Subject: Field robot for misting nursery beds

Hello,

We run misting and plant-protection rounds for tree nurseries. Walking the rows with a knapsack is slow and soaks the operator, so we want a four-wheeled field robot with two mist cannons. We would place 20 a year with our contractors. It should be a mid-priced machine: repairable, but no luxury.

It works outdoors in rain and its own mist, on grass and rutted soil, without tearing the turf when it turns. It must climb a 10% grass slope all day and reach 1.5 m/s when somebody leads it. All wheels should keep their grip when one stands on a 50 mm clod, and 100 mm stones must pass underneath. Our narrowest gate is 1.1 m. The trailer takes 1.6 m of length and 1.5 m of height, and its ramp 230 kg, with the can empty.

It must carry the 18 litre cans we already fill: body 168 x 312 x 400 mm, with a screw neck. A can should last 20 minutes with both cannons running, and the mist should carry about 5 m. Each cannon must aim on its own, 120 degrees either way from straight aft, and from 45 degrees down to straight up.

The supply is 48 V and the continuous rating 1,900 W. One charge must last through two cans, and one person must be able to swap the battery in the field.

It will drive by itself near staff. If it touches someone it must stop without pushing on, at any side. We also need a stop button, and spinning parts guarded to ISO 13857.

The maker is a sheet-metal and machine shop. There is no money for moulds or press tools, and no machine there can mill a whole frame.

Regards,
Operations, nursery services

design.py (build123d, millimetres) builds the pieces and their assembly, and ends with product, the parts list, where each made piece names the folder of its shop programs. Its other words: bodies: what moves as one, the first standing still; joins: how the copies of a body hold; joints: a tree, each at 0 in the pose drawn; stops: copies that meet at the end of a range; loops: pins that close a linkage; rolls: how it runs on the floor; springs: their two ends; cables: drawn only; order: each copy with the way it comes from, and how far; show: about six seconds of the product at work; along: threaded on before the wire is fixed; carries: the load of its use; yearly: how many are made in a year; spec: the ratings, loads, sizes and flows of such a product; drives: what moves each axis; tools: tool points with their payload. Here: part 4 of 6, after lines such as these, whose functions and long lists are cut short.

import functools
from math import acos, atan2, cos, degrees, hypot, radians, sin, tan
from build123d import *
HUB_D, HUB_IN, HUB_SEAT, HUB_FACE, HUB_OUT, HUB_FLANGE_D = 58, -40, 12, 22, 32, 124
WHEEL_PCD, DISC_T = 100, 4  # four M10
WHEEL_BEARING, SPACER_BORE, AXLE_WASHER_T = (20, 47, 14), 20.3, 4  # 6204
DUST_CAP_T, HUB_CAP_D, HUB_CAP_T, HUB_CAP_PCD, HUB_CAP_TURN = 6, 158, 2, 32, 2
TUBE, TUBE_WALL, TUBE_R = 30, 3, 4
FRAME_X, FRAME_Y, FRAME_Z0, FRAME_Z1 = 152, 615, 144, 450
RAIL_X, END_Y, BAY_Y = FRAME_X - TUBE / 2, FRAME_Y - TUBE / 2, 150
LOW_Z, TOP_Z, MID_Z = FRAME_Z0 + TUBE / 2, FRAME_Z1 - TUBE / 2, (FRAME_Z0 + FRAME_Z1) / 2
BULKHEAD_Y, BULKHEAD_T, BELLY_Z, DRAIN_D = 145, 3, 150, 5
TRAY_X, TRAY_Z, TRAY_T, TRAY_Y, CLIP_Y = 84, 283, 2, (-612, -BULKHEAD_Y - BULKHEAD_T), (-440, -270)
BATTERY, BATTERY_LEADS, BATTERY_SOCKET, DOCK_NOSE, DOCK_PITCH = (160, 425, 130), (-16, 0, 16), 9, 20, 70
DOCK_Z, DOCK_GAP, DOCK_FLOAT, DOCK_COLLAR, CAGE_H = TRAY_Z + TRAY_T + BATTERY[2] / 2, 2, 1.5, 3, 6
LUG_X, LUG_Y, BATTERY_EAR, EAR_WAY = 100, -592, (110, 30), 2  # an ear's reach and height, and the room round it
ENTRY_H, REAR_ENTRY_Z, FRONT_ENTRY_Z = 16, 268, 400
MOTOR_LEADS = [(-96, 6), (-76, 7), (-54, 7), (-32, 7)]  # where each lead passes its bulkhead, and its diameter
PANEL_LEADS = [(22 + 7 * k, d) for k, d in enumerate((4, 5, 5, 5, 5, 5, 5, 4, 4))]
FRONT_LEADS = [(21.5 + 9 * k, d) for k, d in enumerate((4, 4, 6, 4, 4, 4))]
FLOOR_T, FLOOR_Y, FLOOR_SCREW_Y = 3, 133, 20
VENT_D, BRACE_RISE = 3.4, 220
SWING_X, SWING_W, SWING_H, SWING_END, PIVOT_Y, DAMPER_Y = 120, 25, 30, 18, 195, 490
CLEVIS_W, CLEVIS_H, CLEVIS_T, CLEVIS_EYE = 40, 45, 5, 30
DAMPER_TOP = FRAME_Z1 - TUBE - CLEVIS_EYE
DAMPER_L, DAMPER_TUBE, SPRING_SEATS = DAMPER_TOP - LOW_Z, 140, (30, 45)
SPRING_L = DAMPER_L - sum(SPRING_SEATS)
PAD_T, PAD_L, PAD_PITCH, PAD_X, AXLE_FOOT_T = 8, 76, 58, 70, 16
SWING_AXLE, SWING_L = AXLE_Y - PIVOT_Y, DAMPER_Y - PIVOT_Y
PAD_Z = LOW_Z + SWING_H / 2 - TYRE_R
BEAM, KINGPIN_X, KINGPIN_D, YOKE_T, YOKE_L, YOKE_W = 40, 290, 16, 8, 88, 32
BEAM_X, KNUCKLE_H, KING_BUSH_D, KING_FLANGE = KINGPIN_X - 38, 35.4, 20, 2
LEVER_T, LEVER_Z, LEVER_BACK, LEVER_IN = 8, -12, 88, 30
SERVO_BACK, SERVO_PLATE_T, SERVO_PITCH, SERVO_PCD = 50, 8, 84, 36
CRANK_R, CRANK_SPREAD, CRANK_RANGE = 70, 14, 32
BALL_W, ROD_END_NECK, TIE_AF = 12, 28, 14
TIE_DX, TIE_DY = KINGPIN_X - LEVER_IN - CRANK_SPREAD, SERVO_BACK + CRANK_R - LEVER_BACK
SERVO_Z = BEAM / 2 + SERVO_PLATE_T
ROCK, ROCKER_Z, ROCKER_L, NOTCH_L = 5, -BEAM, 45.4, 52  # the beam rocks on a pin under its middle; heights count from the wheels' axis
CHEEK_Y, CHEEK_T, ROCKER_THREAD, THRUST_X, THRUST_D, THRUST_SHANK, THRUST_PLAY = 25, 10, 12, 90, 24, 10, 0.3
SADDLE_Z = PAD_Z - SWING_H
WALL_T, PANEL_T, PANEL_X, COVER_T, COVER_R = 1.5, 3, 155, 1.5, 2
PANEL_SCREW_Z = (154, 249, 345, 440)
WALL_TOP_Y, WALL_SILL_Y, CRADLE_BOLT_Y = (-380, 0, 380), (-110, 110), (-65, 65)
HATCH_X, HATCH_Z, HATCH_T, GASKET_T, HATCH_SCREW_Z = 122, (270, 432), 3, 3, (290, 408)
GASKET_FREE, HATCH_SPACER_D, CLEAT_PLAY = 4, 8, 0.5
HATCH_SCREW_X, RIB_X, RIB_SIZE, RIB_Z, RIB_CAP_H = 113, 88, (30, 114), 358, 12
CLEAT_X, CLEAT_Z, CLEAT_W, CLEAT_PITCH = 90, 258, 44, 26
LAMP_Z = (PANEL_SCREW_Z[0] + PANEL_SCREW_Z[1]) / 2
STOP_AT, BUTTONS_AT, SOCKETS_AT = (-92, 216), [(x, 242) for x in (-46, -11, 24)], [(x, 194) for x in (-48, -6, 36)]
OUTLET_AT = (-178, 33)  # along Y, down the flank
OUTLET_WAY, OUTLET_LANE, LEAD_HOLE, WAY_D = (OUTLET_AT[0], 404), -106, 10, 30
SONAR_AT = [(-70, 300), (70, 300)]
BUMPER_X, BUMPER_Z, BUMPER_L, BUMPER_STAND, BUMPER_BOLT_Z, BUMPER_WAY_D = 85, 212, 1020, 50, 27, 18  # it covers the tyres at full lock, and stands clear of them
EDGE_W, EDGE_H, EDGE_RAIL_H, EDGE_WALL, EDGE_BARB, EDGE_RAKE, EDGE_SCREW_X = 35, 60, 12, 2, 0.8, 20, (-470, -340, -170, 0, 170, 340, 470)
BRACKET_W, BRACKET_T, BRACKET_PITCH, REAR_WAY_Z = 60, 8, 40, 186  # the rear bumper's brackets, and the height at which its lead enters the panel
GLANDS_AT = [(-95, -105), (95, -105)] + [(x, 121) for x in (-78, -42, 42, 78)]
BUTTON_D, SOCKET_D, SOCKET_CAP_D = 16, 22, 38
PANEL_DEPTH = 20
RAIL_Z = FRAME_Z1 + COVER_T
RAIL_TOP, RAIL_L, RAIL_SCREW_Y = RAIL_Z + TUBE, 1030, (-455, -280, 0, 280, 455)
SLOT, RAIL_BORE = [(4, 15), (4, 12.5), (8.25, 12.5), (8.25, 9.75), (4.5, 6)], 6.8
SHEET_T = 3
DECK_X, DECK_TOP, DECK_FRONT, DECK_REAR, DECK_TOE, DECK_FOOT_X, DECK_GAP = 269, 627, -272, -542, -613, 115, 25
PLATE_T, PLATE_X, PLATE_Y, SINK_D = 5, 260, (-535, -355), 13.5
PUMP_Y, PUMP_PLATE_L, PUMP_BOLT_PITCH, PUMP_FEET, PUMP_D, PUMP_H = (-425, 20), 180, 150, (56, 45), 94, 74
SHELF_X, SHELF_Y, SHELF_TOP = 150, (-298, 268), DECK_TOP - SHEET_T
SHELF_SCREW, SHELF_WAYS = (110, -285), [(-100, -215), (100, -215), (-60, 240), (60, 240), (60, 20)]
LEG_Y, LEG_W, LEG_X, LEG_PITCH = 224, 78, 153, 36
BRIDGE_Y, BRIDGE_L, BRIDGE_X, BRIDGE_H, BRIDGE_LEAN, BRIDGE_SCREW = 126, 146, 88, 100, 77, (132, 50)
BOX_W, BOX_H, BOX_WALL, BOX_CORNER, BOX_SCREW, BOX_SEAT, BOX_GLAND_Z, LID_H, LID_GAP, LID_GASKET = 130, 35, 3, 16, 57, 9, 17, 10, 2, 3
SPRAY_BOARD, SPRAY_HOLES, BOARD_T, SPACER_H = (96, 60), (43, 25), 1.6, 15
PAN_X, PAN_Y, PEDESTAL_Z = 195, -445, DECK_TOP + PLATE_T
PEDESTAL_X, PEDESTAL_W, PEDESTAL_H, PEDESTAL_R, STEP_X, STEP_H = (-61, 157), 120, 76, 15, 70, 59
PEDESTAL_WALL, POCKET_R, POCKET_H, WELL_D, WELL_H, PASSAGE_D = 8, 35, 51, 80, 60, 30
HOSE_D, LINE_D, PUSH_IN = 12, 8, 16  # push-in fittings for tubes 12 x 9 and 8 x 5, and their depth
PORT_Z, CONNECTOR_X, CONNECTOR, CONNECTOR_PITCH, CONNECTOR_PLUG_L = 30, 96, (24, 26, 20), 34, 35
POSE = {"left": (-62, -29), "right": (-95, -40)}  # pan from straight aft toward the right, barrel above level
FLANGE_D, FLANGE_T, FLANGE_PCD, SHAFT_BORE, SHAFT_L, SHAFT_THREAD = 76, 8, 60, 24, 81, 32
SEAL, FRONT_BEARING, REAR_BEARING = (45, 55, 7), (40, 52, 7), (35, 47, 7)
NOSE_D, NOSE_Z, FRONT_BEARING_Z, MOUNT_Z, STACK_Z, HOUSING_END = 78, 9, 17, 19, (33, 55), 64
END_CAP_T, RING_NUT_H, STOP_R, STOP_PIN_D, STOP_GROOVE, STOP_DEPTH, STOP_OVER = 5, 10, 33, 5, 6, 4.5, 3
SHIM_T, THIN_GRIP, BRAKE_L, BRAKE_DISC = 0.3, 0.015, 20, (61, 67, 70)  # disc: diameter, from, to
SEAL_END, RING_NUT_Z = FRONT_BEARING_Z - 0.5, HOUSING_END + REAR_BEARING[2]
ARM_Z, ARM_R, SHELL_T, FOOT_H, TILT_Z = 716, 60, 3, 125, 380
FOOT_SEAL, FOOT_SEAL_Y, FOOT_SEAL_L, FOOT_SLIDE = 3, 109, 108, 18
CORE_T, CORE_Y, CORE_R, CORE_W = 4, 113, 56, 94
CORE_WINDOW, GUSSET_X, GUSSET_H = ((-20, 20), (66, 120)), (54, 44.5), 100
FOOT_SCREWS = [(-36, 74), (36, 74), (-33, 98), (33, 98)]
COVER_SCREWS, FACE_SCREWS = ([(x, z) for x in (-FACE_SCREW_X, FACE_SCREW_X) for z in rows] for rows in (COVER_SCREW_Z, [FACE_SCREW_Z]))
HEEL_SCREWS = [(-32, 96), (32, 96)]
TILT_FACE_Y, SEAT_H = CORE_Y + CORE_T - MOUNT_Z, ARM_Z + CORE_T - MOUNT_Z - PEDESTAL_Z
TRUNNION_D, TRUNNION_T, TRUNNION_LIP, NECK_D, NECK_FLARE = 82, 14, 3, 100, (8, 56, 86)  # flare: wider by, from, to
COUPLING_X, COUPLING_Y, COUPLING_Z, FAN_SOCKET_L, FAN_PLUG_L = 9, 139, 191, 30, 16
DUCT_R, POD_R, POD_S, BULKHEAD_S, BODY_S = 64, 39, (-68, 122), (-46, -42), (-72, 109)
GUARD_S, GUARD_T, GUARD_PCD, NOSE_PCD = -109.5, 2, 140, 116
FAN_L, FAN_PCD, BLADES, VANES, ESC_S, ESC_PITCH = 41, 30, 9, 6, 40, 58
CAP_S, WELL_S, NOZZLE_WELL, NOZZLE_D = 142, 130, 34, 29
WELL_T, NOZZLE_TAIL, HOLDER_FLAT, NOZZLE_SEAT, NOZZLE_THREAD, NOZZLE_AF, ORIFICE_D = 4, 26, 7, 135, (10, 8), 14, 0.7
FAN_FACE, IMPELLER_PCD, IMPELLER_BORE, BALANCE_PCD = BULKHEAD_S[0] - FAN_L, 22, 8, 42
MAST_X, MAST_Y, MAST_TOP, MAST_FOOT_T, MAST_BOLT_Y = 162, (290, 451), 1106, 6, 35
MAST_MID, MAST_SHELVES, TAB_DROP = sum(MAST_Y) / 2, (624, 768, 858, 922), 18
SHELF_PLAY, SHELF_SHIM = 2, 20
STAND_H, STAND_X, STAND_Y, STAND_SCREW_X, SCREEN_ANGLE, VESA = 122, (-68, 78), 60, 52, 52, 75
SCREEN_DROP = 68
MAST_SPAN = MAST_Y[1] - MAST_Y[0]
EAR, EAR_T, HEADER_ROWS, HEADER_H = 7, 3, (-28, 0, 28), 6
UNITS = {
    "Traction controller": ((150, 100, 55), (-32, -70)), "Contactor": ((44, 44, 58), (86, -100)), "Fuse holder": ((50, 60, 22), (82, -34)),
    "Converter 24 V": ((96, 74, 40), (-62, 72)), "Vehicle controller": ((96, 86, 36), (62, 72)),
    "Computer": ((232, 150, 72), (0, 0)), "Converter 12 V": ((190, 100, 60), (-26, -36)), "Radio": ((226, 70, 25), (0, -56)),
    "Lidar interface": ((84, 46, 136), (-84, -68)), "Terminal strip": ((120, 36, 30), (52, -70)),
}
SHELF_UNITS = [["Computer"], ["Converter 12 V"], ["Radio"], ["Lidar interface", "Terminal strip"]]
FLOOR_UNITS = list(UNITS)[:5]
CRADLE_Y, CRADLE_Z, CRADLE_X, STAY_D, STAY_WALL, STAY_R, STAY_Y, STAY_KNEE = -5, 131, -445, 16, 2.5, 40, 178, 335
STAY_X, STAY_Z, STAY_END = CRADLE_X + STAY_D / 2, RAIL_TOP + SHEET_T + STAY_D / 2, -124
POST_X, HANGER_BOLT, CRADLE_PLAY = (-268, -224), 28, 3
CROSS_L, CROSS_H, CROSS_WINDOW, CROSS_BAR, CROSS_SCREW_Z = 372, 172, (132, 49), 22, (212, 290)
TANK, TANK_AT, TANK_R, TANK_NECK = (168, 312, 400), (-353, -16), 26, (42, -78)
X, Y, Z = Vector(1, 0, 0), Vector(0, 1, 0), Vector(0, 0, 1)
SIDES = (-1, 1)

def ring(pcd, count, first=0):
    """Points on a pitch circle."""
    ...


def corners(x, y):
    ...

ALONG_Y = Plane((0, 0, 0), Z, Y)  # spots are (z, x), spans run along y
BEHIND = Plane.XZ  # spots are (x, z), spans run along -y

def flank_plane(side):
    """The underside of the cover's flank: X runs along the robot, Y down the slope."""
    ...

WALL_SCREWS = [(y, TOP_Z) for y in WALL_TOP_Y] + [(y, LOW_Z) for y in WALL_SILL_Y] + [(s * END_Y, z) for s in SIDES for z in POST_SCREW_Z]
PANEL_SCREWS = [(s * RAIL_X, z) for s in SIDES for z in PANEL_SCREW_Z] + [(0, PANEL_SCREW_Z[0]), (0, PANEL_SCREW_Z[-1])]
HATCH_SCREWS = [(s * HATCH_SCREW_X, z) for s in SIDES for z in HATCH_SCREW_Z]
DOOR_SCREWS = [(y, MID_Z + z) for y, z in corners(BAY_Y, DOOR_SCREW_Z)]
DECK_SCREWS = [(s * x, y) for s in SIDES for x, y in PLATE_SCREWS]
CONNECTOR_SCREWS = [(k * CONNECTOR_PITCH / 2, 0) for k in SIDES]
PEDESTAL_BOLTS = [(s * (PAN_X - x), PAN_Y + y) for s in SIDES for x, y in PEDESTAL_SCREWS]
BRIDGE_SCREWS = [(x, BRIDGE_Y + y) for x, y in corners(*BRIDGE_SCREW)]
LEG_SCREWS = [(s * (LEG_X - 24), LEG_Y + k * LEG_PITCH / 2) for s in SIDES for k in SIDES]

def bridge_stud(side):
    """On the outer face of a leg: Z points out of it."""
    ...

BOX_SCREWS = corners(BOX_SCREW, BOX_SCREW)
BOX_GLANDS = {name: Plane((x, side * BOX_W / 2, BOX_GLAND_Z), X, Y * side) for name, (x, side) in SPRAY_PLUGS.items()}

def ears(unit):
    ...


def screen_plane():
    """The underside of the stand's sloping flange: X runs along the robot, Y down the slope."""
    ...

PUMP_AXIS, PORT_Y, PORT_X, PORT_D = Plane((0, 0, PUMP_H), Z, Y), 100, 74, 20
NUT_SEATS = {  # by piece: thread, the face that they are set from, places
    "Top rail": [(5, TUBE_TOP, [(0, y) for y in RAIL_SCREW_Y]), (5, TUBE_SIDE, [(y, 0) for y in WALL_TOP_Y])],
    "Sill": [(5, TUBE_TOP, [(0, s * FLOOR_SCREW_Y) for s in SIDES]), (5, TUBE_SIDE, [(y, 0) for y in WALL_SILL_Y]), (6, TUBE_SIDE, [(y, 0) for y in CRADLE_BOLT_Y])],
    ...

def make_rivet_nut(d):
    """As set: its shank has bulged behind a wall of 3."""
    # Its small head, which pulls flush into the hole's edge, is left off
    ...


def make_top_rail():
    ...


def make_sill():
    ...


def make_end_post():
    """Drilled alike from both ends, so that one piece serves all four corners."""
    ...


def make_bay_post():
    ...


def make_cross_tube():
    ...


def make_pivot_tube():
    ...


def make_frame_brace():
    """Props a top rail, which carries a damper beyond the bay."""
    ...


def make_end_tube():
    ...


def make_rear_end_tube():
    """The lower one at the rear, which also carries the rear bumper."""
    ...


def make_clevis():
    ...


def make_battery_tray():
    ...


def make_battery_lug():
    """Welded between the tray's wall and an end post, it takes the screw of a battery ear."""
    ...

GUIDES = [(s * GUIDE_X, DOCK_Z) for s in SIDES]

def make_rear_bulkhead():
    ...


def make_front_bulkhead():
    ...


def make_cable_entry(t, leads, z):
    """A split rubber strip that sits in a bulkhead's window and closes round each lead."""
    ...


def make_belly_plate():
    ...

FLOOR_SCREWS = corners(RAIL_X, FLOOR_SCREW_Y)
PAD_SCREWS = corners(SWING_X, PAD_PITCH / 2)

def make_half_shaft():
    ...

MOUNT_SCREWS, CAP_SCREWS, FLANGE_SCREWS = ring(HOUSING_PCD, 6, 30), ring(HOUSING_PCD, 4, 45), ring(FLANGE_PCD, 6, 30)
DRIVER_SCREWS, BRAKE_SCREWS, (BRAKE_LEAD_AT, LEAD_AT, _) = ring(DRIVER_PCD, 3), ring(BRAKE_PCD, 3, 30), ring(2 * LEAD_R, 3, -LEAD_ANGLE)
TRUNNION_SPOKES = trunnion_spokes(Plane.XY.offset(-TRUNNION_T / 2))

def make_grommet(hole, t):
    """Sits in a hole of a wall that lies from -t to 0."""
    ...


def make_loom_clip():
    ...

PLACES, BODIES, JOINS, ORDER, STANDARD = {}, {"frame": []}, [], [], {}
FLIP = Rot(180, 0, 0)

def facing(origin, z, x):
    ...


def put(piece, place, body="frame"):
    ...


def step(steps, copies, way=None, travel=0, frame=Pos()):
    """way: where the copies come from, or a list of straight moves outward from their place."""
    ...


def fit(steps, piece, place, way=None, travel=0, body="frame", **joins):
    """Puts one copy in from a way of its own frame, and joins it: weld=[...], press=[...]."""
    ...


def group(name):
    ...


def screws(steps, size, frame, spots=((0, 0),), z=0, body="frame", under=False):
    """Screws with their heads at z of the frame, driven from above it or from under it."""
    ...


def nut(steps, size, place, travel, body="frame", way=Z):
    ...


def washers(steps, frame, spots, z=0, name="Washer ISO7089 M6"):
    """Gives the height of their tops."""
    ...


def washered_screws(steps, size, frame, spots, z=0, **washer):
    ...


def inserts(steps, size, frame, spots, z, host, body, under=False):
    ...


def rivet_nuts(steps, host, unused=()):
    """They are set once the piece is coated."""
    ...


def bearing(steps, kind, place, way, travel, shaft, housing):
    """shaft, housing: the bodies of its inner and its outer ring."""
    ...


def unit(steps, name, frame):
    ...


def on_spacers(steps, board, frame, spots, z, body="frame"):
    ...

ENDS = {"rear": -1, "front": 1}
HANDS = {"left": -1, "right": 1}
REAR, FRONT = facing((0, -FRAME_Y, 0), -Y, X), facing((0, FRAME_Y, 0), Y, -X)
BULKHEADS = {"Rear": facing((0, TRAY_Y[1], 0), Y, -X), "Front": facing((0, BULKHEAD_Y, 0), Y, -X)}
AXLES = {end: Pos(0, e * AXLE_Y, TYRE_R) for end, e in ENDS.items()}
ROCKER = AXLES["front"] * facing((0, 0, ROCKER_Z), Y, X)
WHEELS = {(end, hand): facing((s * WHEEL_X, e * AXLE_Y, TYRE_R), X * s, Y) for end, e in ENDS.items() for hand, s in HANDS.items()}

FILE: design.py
ARMS = {hand: Pos(s * PAN_X, PAN_Y, ARM_Z) * Rot(0, 0, 90 + POSE[hand][0]) for hand, s in HANDS.items()}
BARRELS = {hand: ARMS[hand] * Pos(0, 0, TILT_Z) * Rot(0, POSE[hand][1] - 90, 0) for hand in HANDS}
PAN_MOUNT, TILT_MOUNT = facing((0, 0, CORE_T - MOUNT_Z), Z, -Y), facing((0, TILT_FACE_Y, TILT_Z), Y, Z)
PUMPS = [Pos(0, PUMP_Y[0], RAIL_TOP + SHEET_T), Pos(0, PUMP_Y[1], RAIL_TOP + SHEET_T) * Rot(0, 0, 180)]
TEE = PUMPS[0] * facing((PUSH_IN - PORT_X, PORT_Y, PUMP_H), -X, Y)
SPRAY_BOX, STAND = Pos(0, BRIDGE_Y, SHELF_TOP + BRIDGE_H), Pos(0, MAST_MID, MAST_TOP)
DISPLAY = STAND * screen_plane().location * Pos(0, SCREEN_DROP, SHEET_T)


def weld_frame():
    """MIG welded in a jig. The holes for its rivet nuts are drilled after that, through one jig for each face; then it is powder coated."""
    steps = group("frame")
    pivots = {}
    for e in SIDES:
        pivots[e] = put("Pivot tube", Pos(0, e * BAY_Y, LOW_Z))
    step(steps, pivots.values())
    rails, ends, sills, bay = {}, {}, {}, {}
    for s in SIDES:
        turn = Rot(0, 0, 90 - 90 * s)
        sills[s] = fit(steps, "Sill", Pos(s * RAIL_X, 0, LOW_Z) * turn, Z, 40, weld=pivots.values())
        posts = bay[s] = [fit(steps, "Bay post", Pos(s * RAIL_X, e * BAY_Y, MID_Z) * Rot(0, -90 * s, 0), X * s, 40, weld=[pivots[e]]) for e in SIDES]
        rails[s] = fit(steps, "Top rail", Pos(s * RAIL_X, 0, TOP_Z) * turn, Z, 40, weld=posts)
        for e, post in zip(SIDES, posts):
            middle = (s * RAIL_X, e * (BAY_Y + TUBE / 2 + BRACE_RISE / 2), FRAME_Z1 - TUBE - BRACE_RISE / 2)
            fit(steps, "Frame brace", facing(middle, -X * e, Y * e + Z), Y, 30, weld=[post, rails[s]])
            corner = Pos(s * RAIL_X, e * END_Y, MID_Z) * Rot(0, 0, 90 + 90 * e) * Rot(0, 90 + 90 * s * e, 0)
            ends[s, e] = fit(steps, "End post", corner, -Y, 40, weld=[rails[s]])
    tops = {y: fit(steps, "Cross tube", Pos(0, y, TOP_Z), Z, 40, weld=rails.values()) for y in (-DAMPER_Y, -BAY_Y, BAY_Y, DAMPER_Y)}
    for e in SIDES:
        for z, roll in ((LOW_Z, 180), (TOP_Z, 0)):
            tops[e, z] = fit(steps, "Rear end tube" if (e, z) == (-1, LOW_Z) else "End tube", Pos(0, e * END_Y, z) * Rot(0, 0, 90 + 90 * e) * Rot(0, roll, 0), -Y, 40, weld=[ends[s, e] for s in SIDES])
        for s in SIDES:
            fit(steps, "Clevis", facing((s * SWING_X, e * (PIVOT_Y - CLEVIS_EYE), LOW_Z), Y * e, X), Z, 20, weld=[pivots[e]])
            fit(steps, "Clevis", Pos(s * SWING_X, e * DAMPER_Y, FRAME_Z1 - TUBE) * FLIP, Z, 20, weld=[tops[e * DAMPER_Y], rails[s]])
    fit(steps, "Belly plate", Pos(0, 0, BELLY_Z), -Z, 20, weld=[*pivots.values(), *sills.values()])  # the sheets are stitch welded, and their seams sealed
    walls = [fit(steps, f"{end} bulkhead", frame, Z * e, 22, weld=[pivots[e], tops[e * BAY_Y], *[bay[s][e > 0] for s in SIDES]]) for e, (end, frame) in zip(SIDES, BULKHEADS.items())]
    tray = fit(steps, "Battery tray", Pos(0, 0, TRAY_Z), -Y, 500, weld=[tops[-1, TOP_Z], tops[-DAMPER_Y], tops[-BAY_Y], walls[0]])
    lugs = [fit(steps, "Battery lug", facing((0, LUG_Y + SHEET_T, DOCK_Z), -Y, X * s), Z, 8, weld=[tray, ends[s, -1]]) for s in SIDES]
    for tube in (walls[0], *lugs, *rails.values(), *ends.values(), *bay[1], sills[-1], *[tops[e, z] for e in SIDES for z in (LOW_Z, TOP_Z)]):
        rivet_nuts(steps, tube)
    rivet_nuts(steps, sills[1], [(y, 0) for y in CRADLE_BOLT_Y])
    for y in CLIP_Y:
        fit(steps, "Loom clip", Pos(0, y, TRAY_Z), -Z, 15, glue=[tray])
    fit(steps, "Loom clip", Pos(0, DAMPER_Y, FRAME_Z1 - TUBE), -Z, 15, glue=[tops[DAMPER_Y]])  # for the front panel's leads
    for end, frame in BULKHEADS.items():
        fit(steps, f"{end} cable entry", frame, Z, 8)
    face = BULKHEADS["Rear"] * Pos(0, 0, BULKHEAD_T)
    fit(steps, "Post grommet", face * Pos(-OUTLET_LANE, OUTLET_WAY[1]), Z, 8)
    out = [[0, 40, 0], [220, 0, 0]]
    steps.append({"put": [put(piece, face * Pos(0, DOCK_Z)) for piece in ("Battery plug", "Plug cage")], "path": out})
    names = screws(steps, "ISO7380 M4x16", face * Pos(0, DOCK_Z), ring(DOCK_PITCH, 2), CAGE_H)
    steps[-1] = {"put": names, "path": out}
    for at in GUIDES:
        fit(steps, "Guide pin", BULKHEADS["Rear"] * Pos(*at) * FLIP, Z, 480)
        nut(steps, "ISO10511 M6", face * Pos(*at, washers(steps, face, [at])), 16)


def close_hub(steps, wheel, hub_name, axle_body, wheel_body):
    fit(steps, "Axle washer", wheel * Pos(0, 0, HUB_SEAT), Z, 25, axle_body)
    nut(steps, "ISO10511 M12", wheel * Pos(0, 0, HUB_SEAT + AXLE_WASHER_T), 25, axle_body)
    fit(steps, "Dust cap", wheel * Rot(0, 0, HUB_CAP_TURN), Z, 15, wheel_body, press=[hub_name])


def build_rear_axle():
    steps = group("rear axle")
    shafts = {hand: put("Half shaft", WHEELS["rear", hand], f"rear {hand} wheel") for hand in HANDS}
    step(steps, [put("Transaxle", AXLES["rear"], "rear axle"), *shafts.values()])
    for hand in HANDS:
        wheel, body = WHEELS["rear", hand], f"rear {hand} wheel"
        fit(steps, "Key", wheel, X, 10, body)
        close_hub(steps, wheel, fit(steps, "Rear hub", wheel, Z, 80, body), body, body)
    return steps

def build_front_axle():
    """The beam rocks in a saddle on the swing arms, so that all four wheels bear on uneven ground."""
    axle, body, carrier = AXLES["front"], "front beam", "front axle"
    steps = group("saddle")  # MIG welded; the pin's holes are then cut in line
    pads = [put("Axle pad", axle * Rot(0, 0, 90 - 90 * s) * Pos(SWING_X, 0, SADDLE_Z - PAD_T), carrier) for s in SIDES]
    step(steps, pads)
    cheeks = [fit(steps, f"{end.title()} cheek", axle * facing((0, e * (CHEEK_Y + CHEEK_T / 2) + CHEEK_T / 2, 0), -Y, X), Y, 20, carrier, weld=pads) for end, e in ENDS.items()]
    for s, e in corners(1, 1):
        fit(steps, "Thrust button", axle * facing((s * THRUST_X, e * CHEEK_Y, 0), -Y * e, X), Z, 10, carrier, press=[cheeks[e > 0]])
    steps = group("axle beam")  # MIG welded; the kingpin holes are then cut in line
    beam = fit(steps, "Axle beam", axle, body=body)
    for s in SIDES:
        end = axle * Rot(0, 0, 90 - 90 * s)
        fit(steps, "Upper yoke", end * Pos(KINGPIN_X, 0, BEAM / 2), Z, 10, body, weld=[beam])
        fit(steps, "Lower yoke", end * Pos(KINGPIN_X, 0, -BEAM / 2 - YOKE_T), -Z, 10, body, weld=[beam])
    servo = axle * Pos(0, -SERVO_BACK, 0)
    fit(steps, "Servo plate", servo * Pos(0, 0, BEAM / 2), Z, 10, body, weld=[beam])
    rocker = fit(steps, "Rocker block", ROCKER, Y, 10, body, weld=[beam])
    for turn in (Pos(), FLIP):
        fit(steps, "Kingpin bush", ROCKER * turn * Pos(0, 0, ROCKER_L / 2), Z, 20, body, press=[rocker])
    for hand, s in HANDS.items():
        knuckle, pin, wheel = f"{hand} knuckle", axle * Pos(s * KINGPIN_X, 0, 0), WHEELS["front", hand]
        steps = group(knuckle)
        boss = fit(steps, "Knuckle block", pin, body=knuckle)
        fit(steps, "Stub axle", wheel, Z, 10, knuckle, weld=[boss])
        fit(steps, "Steering lever", pin * Pos(0, 0, LEVER_Z + LEVER_T * (s < 0)) * Rot(0, 90 - 90 * s, 0), -Y, 10, knuckle, weld=[boss])
        for turn in (Pos(), FLIP):
            fit(steps, "Kingpin bush", pin * turn * Pos(0, 0, KNUCKLE_H / 2), Z, 20, knuckle, press=[boss])
        steps, spin = group(f"{hand} hub"), f"front {hand} wheel"
        hub_name = fit(steps, "Front hub", wheel, body=spin)
        inner = bearing(steps, "Wheel bearing", wheel * Pos(0, 0, HUB_IN), -Z, 20, knuckle, spin)
        fit(steps, "Hub spacer", wheel, Z, 65, knuckle)
        outer = bearing(steps, "Wheel bearing", wheel * Pos(0, 0, HUB_SEAT - WHEEL_BEARING[2]), Z, 40, knuckle, spin)
        JOINS.extend([ring_name, hub_name, "press"] for _, ring_name in (inner, outer))
        steps, rod = group(f"{hand} tie rod"), f"{hand} tie rod"
        start = tie_rod_end(s, 0) * Rot(0, 0, degrees(atan2(TIE_DY, s * TIE_DX)))
        fit(steps, "Tie rod", start * Pos(ROD_END_NECK, 0, 0) * Rot(0, 90, 0), body=rod)
        for k, (eye, lever) in enumerate(((start, "crank"), (start * Pos(hypot(TIE_DX, TIE_DY), 0, 0) * Rot(0, 0, 180), knuckle))):
            ends = group(f"{rod} end {k + 1}")
            ORDER.insert(-1, ORDER.pop())
            step(ends, [put("Rod end", eye, rod), put("Rod end ball", eye, lever)])
            nut(ends, "ISO4035 M8", eye * Pos(ROD_END_NECK - 4, 0, 0) * Rot(0, 90, 0), 20, rod)
            step(steps, f"@{rod} end {k + 1}", -X, 20, eye)
    steps = group(carrier)
    step(steps, "@axle beam")
    step(steps, [put("Servo case", servo * Pos(0, 0, SERVO_Z), body), put("Servo output", servo * Pos(0, 0, SERVO_Z), "crank")], Z, 45)
    screws(steps, "ISO4762 M6x12", servo, corners(SERVO_PITCH / 2, SERVO_PITCH / 2), SERVO_Z + 6, body)
    fit(steps, "Steering crank", servo * Pos(0, 0, LEVER_Z), [-Z * 6, -Y * 90], body="crank")
    screws(steps, "ISO4762 M5x16", servo, ring(SERVO_PCD, 6), LEVER_Z, "crank", under=True)
    for k, (hand, s) in enumerate(HANDS.items()):
        knuckle, pin, wheel = f"{hand} knuckle", axle * Pos(s * KINGPIN_X, 0, 0), WHEELS["front", hand]
        step(steps, "@" + knuckle, X * s, 60)
        fit(steps, "Kingpin", pin, Z, 75, body)
        nut(steps, "ISO4035 M12", pin * Pos(0, 0, -BEAM / 2 - YOKE_T) * FLIP, 15, body)
        step(steps, f"@{hand} hub", X * s, 80)
        close_hub(steps, wheel, f"Front hub-{k + 1}", knuckle, f"front {hand} wheel")
        step(steps, f"@{hand} tie rod", -Y, 60)
        for far, lever in enumerate(("crank", knuckle)):
            screws(steps, "ISO4762 M8x30", tie_rod_end(s, far), z=BALL_W / 2, body=lever)
            nut(steps, "ISO10511 M8", tie_rod_end(s, far) * Pos(0, 0, -BALL_W / 2 - LEVER_T) * FLIP, 15, lever)
    step(steps, "@saddle", -Z, 90)
    fit(steps, "Rocker pin", ROCKER, Z, 85, carrier)
    nut(steps, "ISO4035 M12", ROCKER * Pos(0, 0, -CHEEK_Y - CHEEK_T) * FLIP, 15, carrier)
    return steps


def tie_rod_end(s, far):
    return AXLES["front"] * Pos(s * (CRANK_SPREAD + far * TIE_DX), far * TIE_DY - SERVO_BACK - CRANK_R, LEVER_Z + LEVER_T + BALL_W / 2)


def bushed(steps, eye, host, body, pin_body):
    names = [put("Pivot bush", eye, body), put("Pivot sleeve", eye, pin_body)]
    step(steps, names, X, 35, eye)
    JOINS.append([names[0], host, "press"])


def pivot_bolt(steps, eye, s, body, nut_way=Z):
    bolt = facing(eye.position, X * s, Y)
    screws(steps, "ISO4017 M10x55", bolt, z=CLEVIS_W / 2, body=body)
    nut(steps, "ISO10511 M10", bolt * FLIP * Pos(0, 0, CLEVIS_W / 2), 16, body, nut_way)


def hang_axles(main):
    for end, e in ENDS.items():
        body, steps = f"{end} axle", build_rear_axle() if e < 0 else build_front_axle()
        for hand, s in HANDS.items():
            arm, rod = Pos(s * SWING_X, e * PIVOT_Y, LOW_Z) * Rot(0, 0, 90 - 90 * e), f"{end} {hand} rod"
            bar = fit(steps, "Swing arm", arm, -Z, 40, body) if e < 0 else fit(steps, "Swing arm", arm * Rot(0, 180, 0), [-X * s * 30, Z * 60], body=body)
            bushed(steps, arm, bar, body, "frame")
            bushed(steps, arm * Pos(0, SWING_L, 0), bar, body, rod)
        if e < 0:
            screws(steps, "ISO4762 M8x30", AXLES[end], PAD_SCREWS, PAD_Z + AXLE_FOOT_T, body)
        else:
            screws(steps, "ISO4762 M8x20", AXLES[end], PAD_SCREWS, SADDLE_Z - PAD_T, body, under=True)
        step(main, "@" + body, -Z, 260)
        for hand, s in HANDS.items():
            top, damper, rod = Pos(s * SWING_X, e * DAMPER_Y, DAMPER_TOP), f"{end} {hand} damper", f"{end} {hand} rod"
            steps = group(damper)
            names = [put("Damper body", top, damper), put("Damper rod", top, rod), put("Damper spring", top * Pos(0, 0, -SPRING_SEATS[0] - SPRING_L), damper)]
            step(steps, names)
            bushed(steps, top, names[0], damper, "frame")
            pivot_bolt(main, Pos(s * SWING_X, e * PIVOT_Y, LOW_Z), s, "frame")
            step(main, "@" + damper, [Y * e * 50, -Z * 280])
            pivot_bolt(main, top, s, "frame", [Z * 32, X * e * 160])
            pivot_bolt(main, top * Pos(0, 0, -DAMPER_L), s, rod)


def through_panel(steps, piece, place, d, t):
    fit(steps, piece, place, Z, PANEL_DEPTH + 5)
    fit(steps, f"Panel nut M{d}", place * Pos(0, 0, -t) * FLIP, Z, PANEL_DEPTH)


def through_gland(steps, place, t):
    STANDARD["Gland"] = "GLAND M16"
    name = fit(steps, "Gland", place, Z, 12)
    fit(steps, "Gland nut", place * Pos(0, 0, -t) * FLIP, Z, 10)
    return name


def build_bumper(end, middle):
    steps = group(f"{end} bumper")  # MIG welded
    beam_at, edge_at = (middle * Pos(0, 0, BUMPER_STAND + z) for z in (TUBE / 2, TUBE))
    beam = fit(steps, "Bumper beam", beam_at)
    for s in SIDES:
        at = middle * Pos(s * BUMPER_X, 0)
        if end == "rear":
            fit(steps, "Bumper bracket", at * facing((0, -TUBE / 2, 0), -Y, X), Z, 10, weld=[beam])
        else:
            stub = fit(steps, "Bumper stub", at, -Z, 10, weld=[beam])
            fit(steps, "Bumper foot", at, -Z, 10, weld=[stub])
    rivet_nuts(steps, beam)
    for s in SIDES:
        fit(steps, "Beam plug", beam_at * facing((s * BUMPER_L / 2, 0, 0), X * s, Y), Z, 15, press=[beam])
    for wall, travel in ((Pos(0, 0, -TUBE) * FLIP, BUMPER_STAND + 8), (Pos(), 8)):  # the inner one is pushed down the front bumper's stub
        fit(steps, "Post grommet", edge_at * Pos(-BUMPER_X, 0) * wall, Z, travel)
    rail = fit(steps, "Bumper rail", edge_at, Z, 10)
    screws(steps, "ISO7380 M5x12", edge_at, [(x, 0) for x in EDGE_SCREW_X], EDGE_WALL)
    fit(steps, "Bumper", edge_at, Z, 15, snap=[rail])


def close_body(main):
    steps, floor = group("drive electrics"), Pos(0, 0, FRAME_Z0 + TUBE + FLOOR_T)
    rivet_nuts(steps, fit(steps, "Floor plate", floor * Pos(0, 0, -FLOOR_T)))
    for name in FLOOR_UNITS:
        unit(steps, name, floor)
    step(main, "@drive electrics", [Z * 18, X * 320])
    for s in SIDES:
        screws(main, "ISO7380 M5x14", floor, [p for p in FLOOR_SCREWS if p[0] * s > 0])
        main[-1] = {"put": main[-1]["put"], "path": [[0, 0, 16], [s * 40, 0, 0]]}
    for hand, s in HANDS.items():
        wall = facing((s * FRAME_X, 0, 0), X * s, Y * s)
        fit(main, f"Side wall {hand}", wall, [Z * 5, Y * 140])
        screws(main, "ISO7380 M5x12", wall, WALL_SCREWS, WALL_T)
        if s < 0:
            fit(main, "Wall grommet", wall * Pos(-OUTLET_WAY[0], OUTLET_WAY[1], WALL_T), Z, 6)
    for end, frame in (("Rear", REAR), ("Front", FRONT)):
        steps, face = group(f"{end.lower()} panel"), frame * Pos(0, 0, PANEL_T)
        rivet_nuts(steps, fit(steps, f"{end} panel", frame))
        if end == "Rear":
            for piece, d, spots in (("Stop button", SOCKET_D, [STOP_AT]), ("Push button", BUTTON_D, BUTTONS_AT), ("Socket", SOCKET_D, SOCKETS_AT)):
                for at in spots:
                    through_panel(steps, piece, face * Pos(*at), d, PANEL_T)
            for k, at in list(enumerate(SOCKETS_AT, 1))[1:]:
                fit(steps, "Socket cap", face * Pos(*at), Z, 20, press=[f"Socket-{k}"])
            fit(steps, "Post grommet", face * Pos(-BUMPER_X, REAR_WAY_Z), Z, 8)
        else:
            for at in SONAR_AT:
                through_panel(steps, "Sonar", face * Pos(*at), SOCKET_D, PANEL_T)
            fit(steps, "Post grommet", face * Pos(-BUMPER_X, BUMPER_Z), Z, 8)
        step(main, f"@{end.lower()} panel", Z, 30, frame)
        screws(main, "ISO7380 M5x14", face, PANEL_SCREWS[-2:] + [(s * RAIL_X, z) for s in SIDES for z in PANEL_SCREW_Z[2:] if end == "Front"])
        for hand, s in HANDS.items():
            lamp = face * Pos(s * RAIL_X, LAMP_Z)
            parts = [put("Lamp", lamp), put("Lamp lens", lamp)]
            step(main, parts, Z, 10, frame)
            JOINS.append([*parts, "glue"])
            screws(main, "ISO7380 M5x16", face, [(s * RAIL_X, z) for z in PANEL_SCREW_Z[:2]], COVER_T)
    build_bumper("front", face * Pos(0, BUMPER_Z))
    step(main, "@front bumper", Y, 30)
    screws(main, "ISO7380 M6x16", face, NUT_SEATS["Front panel"][0][2], PLATE_T)
    build_bumper("rear", REAR * Pos(0, LOW_Z, PANEL_T))
    step(main, "@rear bumper", -Z, 40)
    screws(main, "ISO7380 M6x20", facing((0, -END_Y, FRAME_Z0), -Z, X), NUT_SEATS["Rear end tube"][1][2], BRACKET_T)
    steps, top = group("cover"), Pos(0, 0, RAIL_Z)
    fit(steps, "Cover", Pos(0, 0, FRAME_Z1))
    for at in GLANDS_AT:
        through_gland(steps, top * Pos(*at), COVER_T)
    through_panel(steps, "Outlet", Pos(0, 0, FRAME_Z1) * flank_plane(-1).location * Pos(*OUTLET_AT, COVER_T), SOCKET_D, COVER_T)
    step(main, "@cover", Z, 200)
    face = REAR * Pos(0, 0, PANEL_T)
    for hand, s in HANDS.items():
        fit(main, f"Grille {hand}", face, Z, 70)
        screws(main, "ISO7380 M5x16", face, [(s * RAIL_X, z) for z in PANEL_SCREW_Z[2:]], COVER_T)
        fit(main, "Hatch cleat", face * Pos(s * CLEAT_X, CLEAT_Z), Z, 20)
        screws(main, "ISO7380 M4x16", face, [(s * CLEAT_X + k * CLEAT_PITCH / 2, CLEAT_Z) for k in SIDES], 6)
    fit(main, "Battery", Pos(0, TRAY_Y[1], TRAY_Z + TRAY_T), -Y, 520)
    washered_screws(main, "ISO7380 M6x16", facing((0, LUG_Y, DOCK_Z), -Y, X), [(s * LUG_X, 0) for s in SIDES], SHEET_T)
    door = facing((FRAME_X + WALL_T, 0, 0), X, Y)
    fit(main, "Service door", door, [Z * 20, -Y * 30, Z * 120])
    screws(main, "ISO7380 M5x14", door, DOOR_SCREWS, WALL_T)
    steps = group("hatch")
    hatch = fit(steps, "Hatch", face * Pos(0, 0, GASKET_T))
    for s in SIDES:  # spot welded
        rib = fit(steps, "Hatch rib", face * Pos(s * RIB_X, RIB_Z, GASKET_T + HATCH_T), Z, 10, weld=[hatch])
        fit(steps, "Hatch rib cap", face * Pos(s * RIB_X, RIB_Z, GASKET_T + 2 * HATCH_T), Z, 10, weld=[rib])
    for at in HATCH_SCREWS:
        fit(steps, "Hatch spacer", face * Pos(*at), -Z, 10, glue=[hatch])
    fit(steps, "Hatch gasket", face * Pos(0, 0, GASKET_T - GASKET_FREE), -Z, 10, glue=[hatch])
    step(main, "@hatch", [-Y * (GASKET_FREE - GASKET_T + CLEAT_PLAY / 2), Z * 14, -Y * 30])
    screws(main, "ISO7380 M4x16", face, HATCH_SCREWS, GASKET_T + HATCH_T)


PUMP_BOLTS = [[(s * RAIL_X, y + k * PUMP_BOLT_PITCH / 2) for s in SIDES for k in SIDES] for y in PUMP_Y]
LEG_BOLTS = [(s * RAIL_X, LEG_Y) for s in SIDES]
MAST_BOLTS = [(x, MAST_MID + y) for x, y in corners(RAIL_X, MAST_BOLT_Y)]
HANGER_BOLTS = [(-RAIL_X, CRADLE_Y + s * (STAY_Y - HANGER_BOLT)) for s in SIDES]


def fit_rails_and_wheels(main):
    for s in SIDES:
        steps = group(f"rail {s + 2}")
        fit(steps, "Payload rail", Pos(s * RAIL_X, 0, RAIL_Z + TUBE / 2))
        for x, y in sorted(PUMP_BOLTS[0] + PUMP_BOLTS[1] + LEG_BOLTS + MAST_BOLTS + HANGER_BOLTS):
            if x * s > 0:
                fit(steps, "Slot nut", Pos(x, y, RAIL_TOP), Y, RAIL_L / 2 + 15 - y)
        step(main, f"@rail {s + 2}", Z, 40)  # bedded on sealant, which closes the cover's screw holes
        screws(main, "ISO4762 M5x35", Pos(s * RAIL_X, 0, 0), [(0, y) for y in RAIL_SCREW_Y], RAIL_Z + TUBE / 2 + SLOT[-1][1])
    for (end, hand), wheel in WHEELS.items():
        body = f"{end} {hand} wheel"
        step(main, [put("Tyre", facing(wheel.position, -X, Y), body), put("Rim", wheel, body)], Z, 140, wheel)
        screws(main, "ISO4017 M10x16", wheel, ring(WHEEL_PCD, 4, 45), HUB_FACE + DISC_T, body)
        seat = wheel * Rot(0, 0, HUB_CAP_TURN) * Pos(0, 0, HUB_OUT + DUST_CAP_T)
        cap = fit(main, "Hub cap", seat, Z, 60, body)
        screws(main, "ISO7380 M4x8", seat, ring(HUB_CAP_PCD, 3), HUB_CAP_T, body)
        fit(main, "Hub triangle", seat * Pos(0, 0, HUB_CAP_T), Z, 60, body, glue=[cap])


JOINT_PARTS = {}


def build_actuator(name, case, shaft, case_body, shaft_body, braked=False):
    """The motor is bonded in, and a brake is screwed to the cap; the bearings stand back to back."""
    steps, kind, tail = group(name), "Pan" if braked else "Joint", Pos(0, 0, BRAKE_L * braked)
    housing = fit(steps, f"{kind} housing", case, body=case_body)
    inner, outer = bearing(steps, "Front bearing", case * Pos(0, 0, FRONT_BEARING_Z), -Z, 20, shaft_body, case_body)
    fit(steps, "Lip seal", case * Pos(0, 0, SEAL_END - SEAL[2]), -Z, 12, case_body, press=[housing])
    axle = fit(steps, f"{kind} shaft", shaft, -Z, SHAFT_L + BRAKE_L * braked, shaft_body, glue=[inner])
    fit(steps, "Stop pin", shaft * Pos(STOP_R, 0, -3), -Z, 20, shaft_body, press=[axle])
    JOINT_PARTS[name] = [put("Stator", case, case_body), put("Rotor", shaft, shaft_body)]
    step(steps, JOINT_PARTS[name], Z, 80, case)
    JOINS.extend([part, host, "glue"] for part, host in zip(JOINT_PARTS[name], (housing, axle)))
    top = HOUSING_END + END_CAP_T
    if braked:
        fit(steps, "Brake hub", shaft, Z, 50, shaft_body, glue=[axle])
        aside = group(f"{name} cap")
        ORDER.insert(-1, ORDER.pop())
        cap = fit(aside, "Pan cap", case * tail, body=case_body)
        step(aside, [put("Brake stator", case, case_body), put("Brake rotor", shaft, shaft_body)], -Z, 10, case)
        screws(aside, "ISO4762 M4x14", case * tail, BRAKE_SCREWS, top, case_body)
        step(steps, f"@{name} cap", Z, 45, case)
    else:
        cap = fit(steps, "Joint cap", case, Z, 25, case_body)
    case, shaft = case * tail, shaft * tail
    screws(steps, "ISO4762 M4x12", case, CAP_SCREWS, top, case_body)
    for at in [LEAD_AT] + [BRAKE_LEAD_AT] * braked:
        fit(steps, "Lead seal", case * Pos(*at, top), Z, 10, case_body, press=[cap])
    fit(steps, "Shim", shaft, Z, 22, shaft_body)
    rear = bearing(steps, "Rear bearing", case * Pos(0, 0, HOUSING_END), Z, 22, shaft_body, case_body)
    JOINS.extend([[outer, housing, "press"], [rear[1], cap, "press"]])
    lock = fit(steps, "Ring nut", shaft, Z, 15, shaft_body)
    fit(steps, "Encoder ring", shaft, Z, 10, shaft_body, glue=[lock])
    on_spacers(steps, "Driver board", case, DRIVER_SCREWS, top, case_body)


def build_barrel(hand):
    at, body = BARRELS[hand], f"{hand} barrel"
    steps = group(f"{hand} atomiser")
    cap = fit(steps, "Pod cap", at, body=body)
    pod_screws = [at * Rot(0, 0, angle) * facing((0, 0, POD_S[1] - 7), X, Y) for angle in range(60, 360, 120)]
    for radial in pod_screws:
        inserts(steps, "M3x4", radial, [(0, 0)], POD_R - SHELL_T - 0.3, cap, body)
    fit(steps, "Nozzle holder", at, Z, 42, body)
    fit(steps, "Panel nut M16", at * Pos(0, 0, WELL_S - WELL_T) * FLIP, Z, NOZZLE_TAIL, body)
    steps = group(f"{hand} nose")
    inserts(steps, "M4x6", at, ring(NOSE_PCD, 3), BODY_S[1], fit(steps, "Barrel nose", at, body=body), body, under=True)
    steps = group(body)
    duct = fit(steps, "Barrel body", at, body=body)
    inserts(steps, "M4x6", at, ring(GUARD_PCD, 4, 45), BODY_S[0], duct, body, under=True)
    inserts(steps, "M3x4", at, ring(ESC_PITCH, 2), ESC_S, duct, body)
    JOINT_PARTS[f"{hand} fan"] = motor = [put("Fan stator", at, body), put("Fan rotor", at, f"{hand} fan")]
    step(steps, motor, -Z, 40, at)
    screws(steps, "ISO4762 M3x10", at, ring(FAN_PCD, 4, 45), BULKHEAD_S[1], body)
    fit(steps, "Fan controller", at * Pos(0, 0, ESC_S), Z, 70, body)
    screws(steps, "ISO7380 M3x6", at, ring(ESC_PITCH, 2), ESC_S + EAR_T, body)
    step(steps, f"@{hand} atomiser", Z, 35, at)
    for radial in pod_screws:
        screws(steps, "ISO7380 M3x8", radial, z=POD_R, body=body)
    step(steps, f"@{hand} nose", Z, 45, at)
    screws(steps, "ISO4762 M4x12", at, ring(NOSE_PCD, 3), BODY_S[1] - 6, body, under=True)
    fit(steps, "Impeller", at, -Z, 30, f"{hand} fan")
    screws(steps, "ISO4762 M3x10", at, ring(IMPELLER_PCD, 4), FAN_FACE - 4, f"{hand} fan", under=True)
    fit(steps, "Barrel intake", at, -Z, 40, body)
    fit(steps, "Fan guard", at * Pos(0, 0, GUARD_S - GUARD_T), -Z, 10, body)
    screws(steps, "ISO7380 M4x45", at, ring(GUARD_PCD, 4, 45), GUARD_S - GUARD_T, body, under=True)
    fit(steps, "Nozzle", at, Z, 35, body)
    fit(steps, "Rotary union", at * ALONG_Y.location, Z, 70, body)


def build_cannon(hand, s):
    """The lower tube and leads are laid to the line clip before the foot is shut. The barrel's tails go through the open tilt shaft,
    and are coupled at the clip and the tilt board; only then does the upper cover go on."""
    arm, body, barrel = ARMS[hand], f"{hand} arm", f"{hand} barrel"
    pan, tilt, web = arm * PAN_MOUNT, arm * TILT_MOUNT, arm * BEHIND.location
    post, axle = Pos(s * PAN_X, PAN_Y, ARM_Z) * Rot(0, 0, 90) * PAN_MOUNT, tilt * Rot(0, 0, POSE[hand][1])
    build_actuator(f"{hand} pan", pan, post, body, "frame", braked=True)
    build_actuator(f"{hand} tilt", tilt, axle, body, barrel)
    build_barrel(hand)
    printed = {}
    for shell, spots in (("Lower cover", HEEL_SCREWS), ("Upper cover", COVER_SCREWS), ("Line clip", FACE_SCREWS), ("Foot shell", FOOT_SCREWS)):
        steps, under = group(f"{hand} {shell.lower()}"), shell == "Foot shell"
        printed[shell] = fit(steps, shell, arm, body=body)
        inserts(steps, "M4x6", arm if under else web, spots, CORE_T if under else -CORE_Y - CORE_T, printed[shell], body, under)
    steps = group(f"{hand} face shell")
    fit(steps, "Foot seal", arm, -Z, 10, body, glue=[fit(steps, "Face shell", arm, body=body)])
    steps = group(f"{hand} core")  # TIG welded, then anodised
    core = fit(steps, "Arm core", arm, body=body)
    for k in SIDES:
        along = Vector(k * (GUSSET_X[1] - GUSSET_X[0]), CORE_Y, 0)
        fit(steps, "Arm gusset", arm * facing((k * GUSSET_X[0], 0.4, CORE_T), along.cross(Z), along) * Pos(0, 0, -CORE_T / 2), Y, 110, body, weld=[core])
    steps = group(f"{hand} cannon")
    step(steps, f"@{hand} core")
    fit(steps, "Edge trim", web * Pos(0, 0, -CORE_Y - CORE_T), -Z, 8, body)
    step(steps, f"@{hand} lower cover", Y, 120, arm)
    screws(steps, "ISO7380 M4x10", web, HEEL_SCREWS, -CORE_Y, body)
    for joint, case in (("pan", pan), ("tilt", tilt)):
        step(steps, f"@{hand} {joint}", Z, 60, case)
        screws(steps, "ISO7380 M4x10", case, MOUNT_SCREWS, MOUNT_Z - CORE_T, body, under=True)
    step(steps, f"@{hand} face shell", -Y, 40, arm)
    step(steps, f"@{hand} line clip", Y, 110, arm)
    screws(steps, "ISO7380 M4x12", web, FACE_SCREWS, SHELL_T - CORE_Y, body)
    jaws = [arm * Pos(k * COUPLING_X, COUPLING_Y, COUPLING_Z) for k in SIDES]
    _, socket = [fit(steps, piece, at, Y, 30, body, snap=[printed["Line clip"]]) for piece, at in zip(("Tube union", "Fan socket"), jaws)]
    step(steps, f"@{hand} foot shell", [-Y * FOOT_SLIDE, Z * 112, -Y * 200], frame=arm)
    screws(steps, "ISO7380 M4x10", arm, FOOT_SCREWS, 0, body, under=True)
    trunnion = fit(steps, "Trunnion", axle, -Z, 20, barrel)
    screws(steps, "ISO4762 M4x20", axle, FLANGE_SCREWS, -TRUNNION_T, barrel, under=True)
    fit(steps, "Bore seal", axle, -Z, 20, barrel, press=[trunnion])
    step(steps, "@" + barrel, -Y, 40, arm)
    for spoke in TRUNNION_SPOKES:
        screws(steps, "ISO4762 M4x12", axle * spoke.location, z=NECK_D / 2 - 4, body=barrel)
    fit(steps, "Fan plug", jaws[1] * Pos(0, 0, FAN_SOCKET_L / 2), [Z * 15, Y * 100], body=body, press=[socket])  # latched
    step(steps, f"@{hand} upper cover", Y, 100, arm)
    screws(steps, "ISO7380 M4x12", web, COVER_SCREWS, SHELL_T - CORE_Y, body)
    pedestal_at = Pos(s * PAN_X, PAN_Y, PEDESTAL_Z)
    fit(steps, f"Pedestal {hand}", pedestal_at, -Z, 20)
    screws(steps, "ISO4762 M4x16", pedestal_at, FLANGE_SCREWS, WELL_H, under=True)
    valve = fit(steps, "Check valve", pedestal_at * facing((0, PEDESTAL_W / 2, PORT_Z), Y, X), Z, 20)
    fit(steps, "Swivel elbow", pedestal_at * Pos(0, 0, PORT_Z), [-Y * (PUSH_IN + 2), -Z * 60], press=[valve])  # the valve's collet and O-ring hold its stem
    connector = pedestal_at * Pos(-s * CONNECTOR_X, 0, STEP_H)
    fit(steps, "Cannon socket", connector, Z, 12)
    screws(steps, "ISO7380 M4x10", connector, CONNECTOR_SCREWS, EAR_T)


def build_spray_box():
    bridge, box = Pos(0, BRIDGE_Y, SHELF_TOP), SPRAY_BOX
    steps = group("box lid")
    fit(steps, "Box gasket", box, -Z, 10, glue=[fit(steps, "Box lid", box)])
    steps = group("spray box")
    fit(steps, "Board bridge", bridge)
    for s in SIDES:  # earth studs
        screws(steps, "ISO7380 M4x10", bridge * bridge_stud(s).location)
        nut(steps, "ISO10511 M4", bridge * bridge_stud(s).location * Pos(0, 0, -SHEET_T) * FLIP, 10)
    fit(steps, "Spray box", box, Z, 10)
    screws(steps, "ISO7380 M4x10", box, BOX_SCREWS, -SHEET_T, under=True)
    for name, wall in BOX_GLANDS.items():
        gland_name = through_gland(steps, box * wall.location, BOX_WALL)
        if name.startswith("pump"):
            fit(steps, "Gland insert", box * wall.location, Z, 15, press=[gland_name])
    fit(steps, "Spray board", box * Pos(0, 0, BOX_SEAT), Z, 40)
    screws(steps, "ISO7380 M3x6", box, corners(*SPRAY_HOLES), BOX_SEAT + BOARD_T)
    step(steps, "@box lid", Z, 15)
    screws(steps, "ISO7380 M4x20", box, BOX_SCREWS, BOX_H + LID_H)


def build_deck(main):
    for k, pump in enumerate(PUMPS):
        steps = group(f"pump {k + 1}")
        rivet_nuts(steps, fit(steps, "Pump plate", pump * Pos(0, 0, -SHEET_T)))
        head = put("Pump head", pump)
        step(steps, [head, put("Pump motor", pump)], Z, 20)
        if k == 0:
            fit(steps, "Tee", TEE, Z, 25, press=[head])  # the port's collet and O-ring hold its stem
        screws(steps, "ISO4762 M5x25", pump, corners(*PUMP_FEET), 14)
        step(main, f"@pump {k + 1}", Z, 40)
    screws(main, "ISO7380 M6x10", Pos(), PUMP_BOLTS[1], RAIL_TOP + SHEET_T)
    for hand, s in HANDS.items():
        steps = group(f"{hand} deck")  # MIG welded
        foot_plate = fit(steps, "Deck foot", Pos(0, 0, RAIL_TOP + SHEET_T * (1 + (s < 0))) * Rot(0, 90 - 90 * s, 0))
        rivet_nuts(steps, fit(steps, f"Deck {hand}", Pos(), Z, 20, weld=[foot_plate]))
        step(main, f"@{hand} deck", X * s, 260)
    screws(main, "ISO4762 M6x14", Pos(), PUMP_BOLTS[0], RAIL_TOP + 2 * SHEET_T)
    steps = group("middle shelf")
    for s in SIDES:
        rivet_nuts(steps, fit(steps, "Shelf leg", Pos(0, LEG_Y, RAIL_TOP) * Rot(0, 0, 90 - 90 * s), Z, 150))
    rivet_nuts(steps, fit(steps, "Middle shelf", Pos(0, 0, SHELF_TOP - SHEET_T), Z, 20))
    screws(steps, "ISO7380 M5x14", Pos(), LEG_SCREWS, SHELF_TOP)
    step(steps, [put("Shelf grommet", Pos(*at, SHELF_TOP)) for at in SHELF_WAYS], Z, 8)
    step(main, "@middle shelf", [Y * 35, Z * 200])
    screws(main, "ISO7380 M6x10", Pos(), LEG_BOLTS, RAIL_TOP + SHEET_T)
    screws(main, "ISO7380 M5x14", Pos(), [(s * SHELF_SCREW[0], SHELF_SCREW[1]) for s in SIDES], DECK_TOP)
    build_spray_box()
    step(main, "@spray box", Z, 40)
    screws(main, "ISO7380 M5x14", Pos(), BRIDGE_SCREWS, SHELF_TOP + SHEET_T)
    for hand, s in HANDS.items():
        build_cannon(hand, s)
    steps = group("turrets")
    fit(steps, "Deck plate", Pos(0, 0, DECK_TOP))
    for hand in HANDS:
        step(steps, f"@{hand} cannon", Z, 30)
    screws(steps, "ISO10642 M6x16", Pos(), PEDESTAL_BOLTS, DECK_TOP, under=True)
    step(main, "@turrets", Z, 150)
    for e in SIDES:
        names = screws(main, "ISO7380 M6x16", Pos(), [(x, y) for x, y in DECK_SCREWS if (y - PAN_Y) * e > 0], PEDESTAL_Z)
        main[-1] = {"put": names, "path": [[0, 0, 18], [0, e * 125, 0]]}
    for k, connector in enumerate(PLACES["Cannon socket"]):  # latched
        fit(main, "Cannon plug", connector * facing((0, CONNECTOR[1] / 2, CONNECTOR[2] / 2), Y, X), [Z * 130, -Y * 600], press=[f"Cannon socket-{k + 1}"])

def build_mast(main):
    steps, posts = group("mast frame"), {}  # TIG welded
    feet = {s: put("Mast foot", Pos(0, MAST_MID, RAIL_TOP) * Rot(0, 0, 90 - 90 * s)) for s in SIDES}
    step(steps, feet.values())
    for s, k in corners(1, 1):
        posts[s, k] = fit(steps, "Mast post", Pos(s * MAST_X, MAST_MID + k * MAST_SPAN / 2) * Rot(0, 0, 90 - 90 * s), Z, 20, weld=[feet[s]])
    z = MAST_TOP - TUBE / 2
    cross = [fit(steps, "Mast cross rail", Pos(0, MAST_MID + k * MAST_SPAN / 2, z) * Rot(0, 0, 90 - 90 * k), Z, 40, weld=[posts[s, k] for s in SIDES]) for k in SIDES]
    for s in SIDES:
        fit(steps, "Mast side rail", Pos(s * MAST_X, MAST_MID, z) * Rot(0, 0, -90 * s), Z, 40, weld=cross + [posts[s, k] for k in SIDES])
    for tube in (*posts.values(), *cross):
        rivet_nuts(steps, tube)
    step(main, "@mast frame", Z, 300)
    screws(main, "ISO4762 M6x14", Pos(), MAST_BOLTS, RAIL_TOP + MAST_FOOT_T)
    for k, (z, names) in enumerate(zip(MAST_SHELVES, SHELF_UNITS)):
        steps, shelf = group(f"shelf {k + 1}"), Pos(0, MAST_MID, z)
        rivet_nuts(steps, fit(steps, "Mast shelf", shelf), [at for name in UNITS if name not in names for at in ears(name)])
        for name in names:
            unit(steps, name, shelf)
        step(main, f"@shelf {k + 1}", Y, 220)
        for s in SIDES:
            face, spots = facing((s * (MAST_X - TUBE / 2), MAST_MID, z - TAB_DROP), -X * s, -Y * s), [(j * MAST_SPAN / 2, 0) for j in SIDES]
            step(main, [put("Shelf shim", face * Pos(*at)) for at in spots], Z, 30)
            screws(main, "ISO7380 M5x16", face, spots, SHELF_PLAY + SHEET_T)
    steps, lidar = group("mast head"), STAND * Pos(0, 0, STAND_H)
    fit(steps, "Lidar stand", STAND)
    step(steps, [put("Display", DISPLAY), put("Display glass", DISPLAY)], Z, 20, DISPLAY)
    screws(steps, "ISO7380 M4x10", DISPLAY, corners(VESA / 2, VESA / 2), -SHEET_T, under=True)
    step(steps, [put(f"Lidar {part}", lidar) for part in ("base", "window", "lid")], Z, 30)
    screws(steps, "ISO7380 M5x10", lidar, ring(70, 3), -SHEET_T, under=True)
    step(main, "@mast head", Z, 40)
    screws(main, "ISO7380 M5x14", STAND, corners(STAND_SCREW_X, MAST_SPAN / 2), SHEET_T)


def build_cradle(main):
    steps, posts = group("cradle"), []  # MIG welded
    floor = fit(steps, "Cradle floor", Pos(0, CRADLE_Y, CRADLE_Z))
    for s in SIDES:
        y = CRADLE_Y + s * STAY_Y
        posts.append(fit(steps, "Cradle post", facing((0, y + SHEET_T / 2, 0), -Y, X), Y, 20, weld=[floor]))
        stay = fit(steps, "Cradle stay", Pos(0, y), Z, 20, weld=[floor, posts[-1]])
        fit(steps, "Cradle hanger", Pos(-RAIL_X, y, RAIL_TOP) * Rot(0, 0, 90 + 90 * s), -Z, 10, weld=[stay])
    fit(steps, "Cradle brace", facing((POST_X[0] + 1, CRADLE_Y, 430), X, Y), Z, 50, weld=posts)
    step(main, "@cradle", -X, 350)
    for k, s in enumerate(SIDES):
        fit(main, "Tube plug", facing((STAY_END, CRADLE_Y + s * STAY_Y, STAY_Z), X, Y), Z, 15, press=[f"Cradle stay-{k + 1}"])
    washered_screws(main, "ISO7380 M6x12", Pos(), HANGER_BOLTS, RAIL_TOP + SHEET_T)
    washered_screws(main, "ISO7380 M6x20", facing((-FRAME_X - WALL_T - SHEET_T, 0, LOW_Z), -X, Y), [(y, 0) for y in CRADLE_BOLT_Y], name="Washer DIN7349 M6")
    cross = facing((CRADLE_X, CRADLE_Y, 0), -X, -Y)
    fit(main, "Cross plate", cross, Z, 20)
    bolts = [(s * STAY_Y, z) for s in SIDES for z in CROSS_SCREW_Z]
    screws(main, "ISO7380 M5x25", cross, bolts, SHEET_T)
    for u, z in bolts:
        nut(main, "ISO10511 M5", cross * Pos(u, z, -STAY_D) * FLIP, 0, way=[Z * 10, X * u / 6, -Z * 60])
    can = Pos(*TANK_AT, CRADLE_Z + SHEET_T)
    fit(main, "Canister", can, Z, 420, rests=[floor])
    fit(main, "Canister cap", can * Pos(*TANK_NECK, TANK[2]), Z, 420)


def assemble():
    main = []
    weld_frame()
    step(main, "@frame")
    for s, e in corners(1, 1):
        fit(main, "Post grommet", facing((s * RAIL_X, e * (FRAME_Y - TUBE), LAMP_Z), -Y * e, X), Z, 8)
    hang_axles(main)
    close_body(main)
    fit_rails_and_wheels(main)
    build_cradle(main)
    build_deck(main)
    build_mast(main)
    ORDER.extend(main)


assemble()


def copies(piece, shape):
    return [place * shape for place in PLACES[piece]]


if __name__ == "__main__":
    assembly = Compound(children=[
        *copies("Pivot tube", make_pivot_tube()),  # Pivot tube
        *copies("Sill", make_sill()),  # Sill
        *copies("Bay post", make_bay_post()),  # Bay post
        *copies("Top rail", make_top_rail()),  # Top rail
        *copies("Frame brace", make_frame_brace()),  # Frame brace
        *copies("End post", make_end_post()),  # End post
        *copies("Cross tube", make_cross_tube()),  # Cross tube
        *copies("Rear end tube", make_rear_end_tube()),  # Rear end tube
        *copies("End tube", make_end_tube()),  # End tube
        *copies("Clevis", make_clevis()),  # Clevis
        *copies("Belly plate", make_belly_plate()),  # Belly plate
        *copies("Rear bulkhead", make_rear_bulkhead()),  # Rear bulkhead
        *copies("Front bulkhead", make_front_bulkhead()),  # Front bulkhead
        *copies("Battery tray", make_battery_tray()),  # Battery tray
        *copies("Battery lug", make_battery_lug()),  # Battery lug
        *copies("Rivet nut M5", make_rivet_nut(5)),  # Rivet nut M5
        *copies("Rivet nut M6", make_rivet_nut(6)),  # Rivet nut M6
        *copies("Loom clip", make_loom_clip()),  # Loom clip
        *copies("Rear cable entry", make_cable_entry(BULKHEAD_T, MOTOR_LEADS + PANEL_LEADS, REAR_ENTRY_Z)),  # Rear cable entry
        *copies("Front cable entry", make_cable_entry(TRAY_T, FRONT_LEADS, FRONT_ENTRY_Z)),  # Front cable entry
        *copies("Post grommet", make_grommet(LEAD_HOLE, TUBE_WALL)),  # Post grommet
        *copies("Half shaft", make_half_shaft()),  # Half shaft
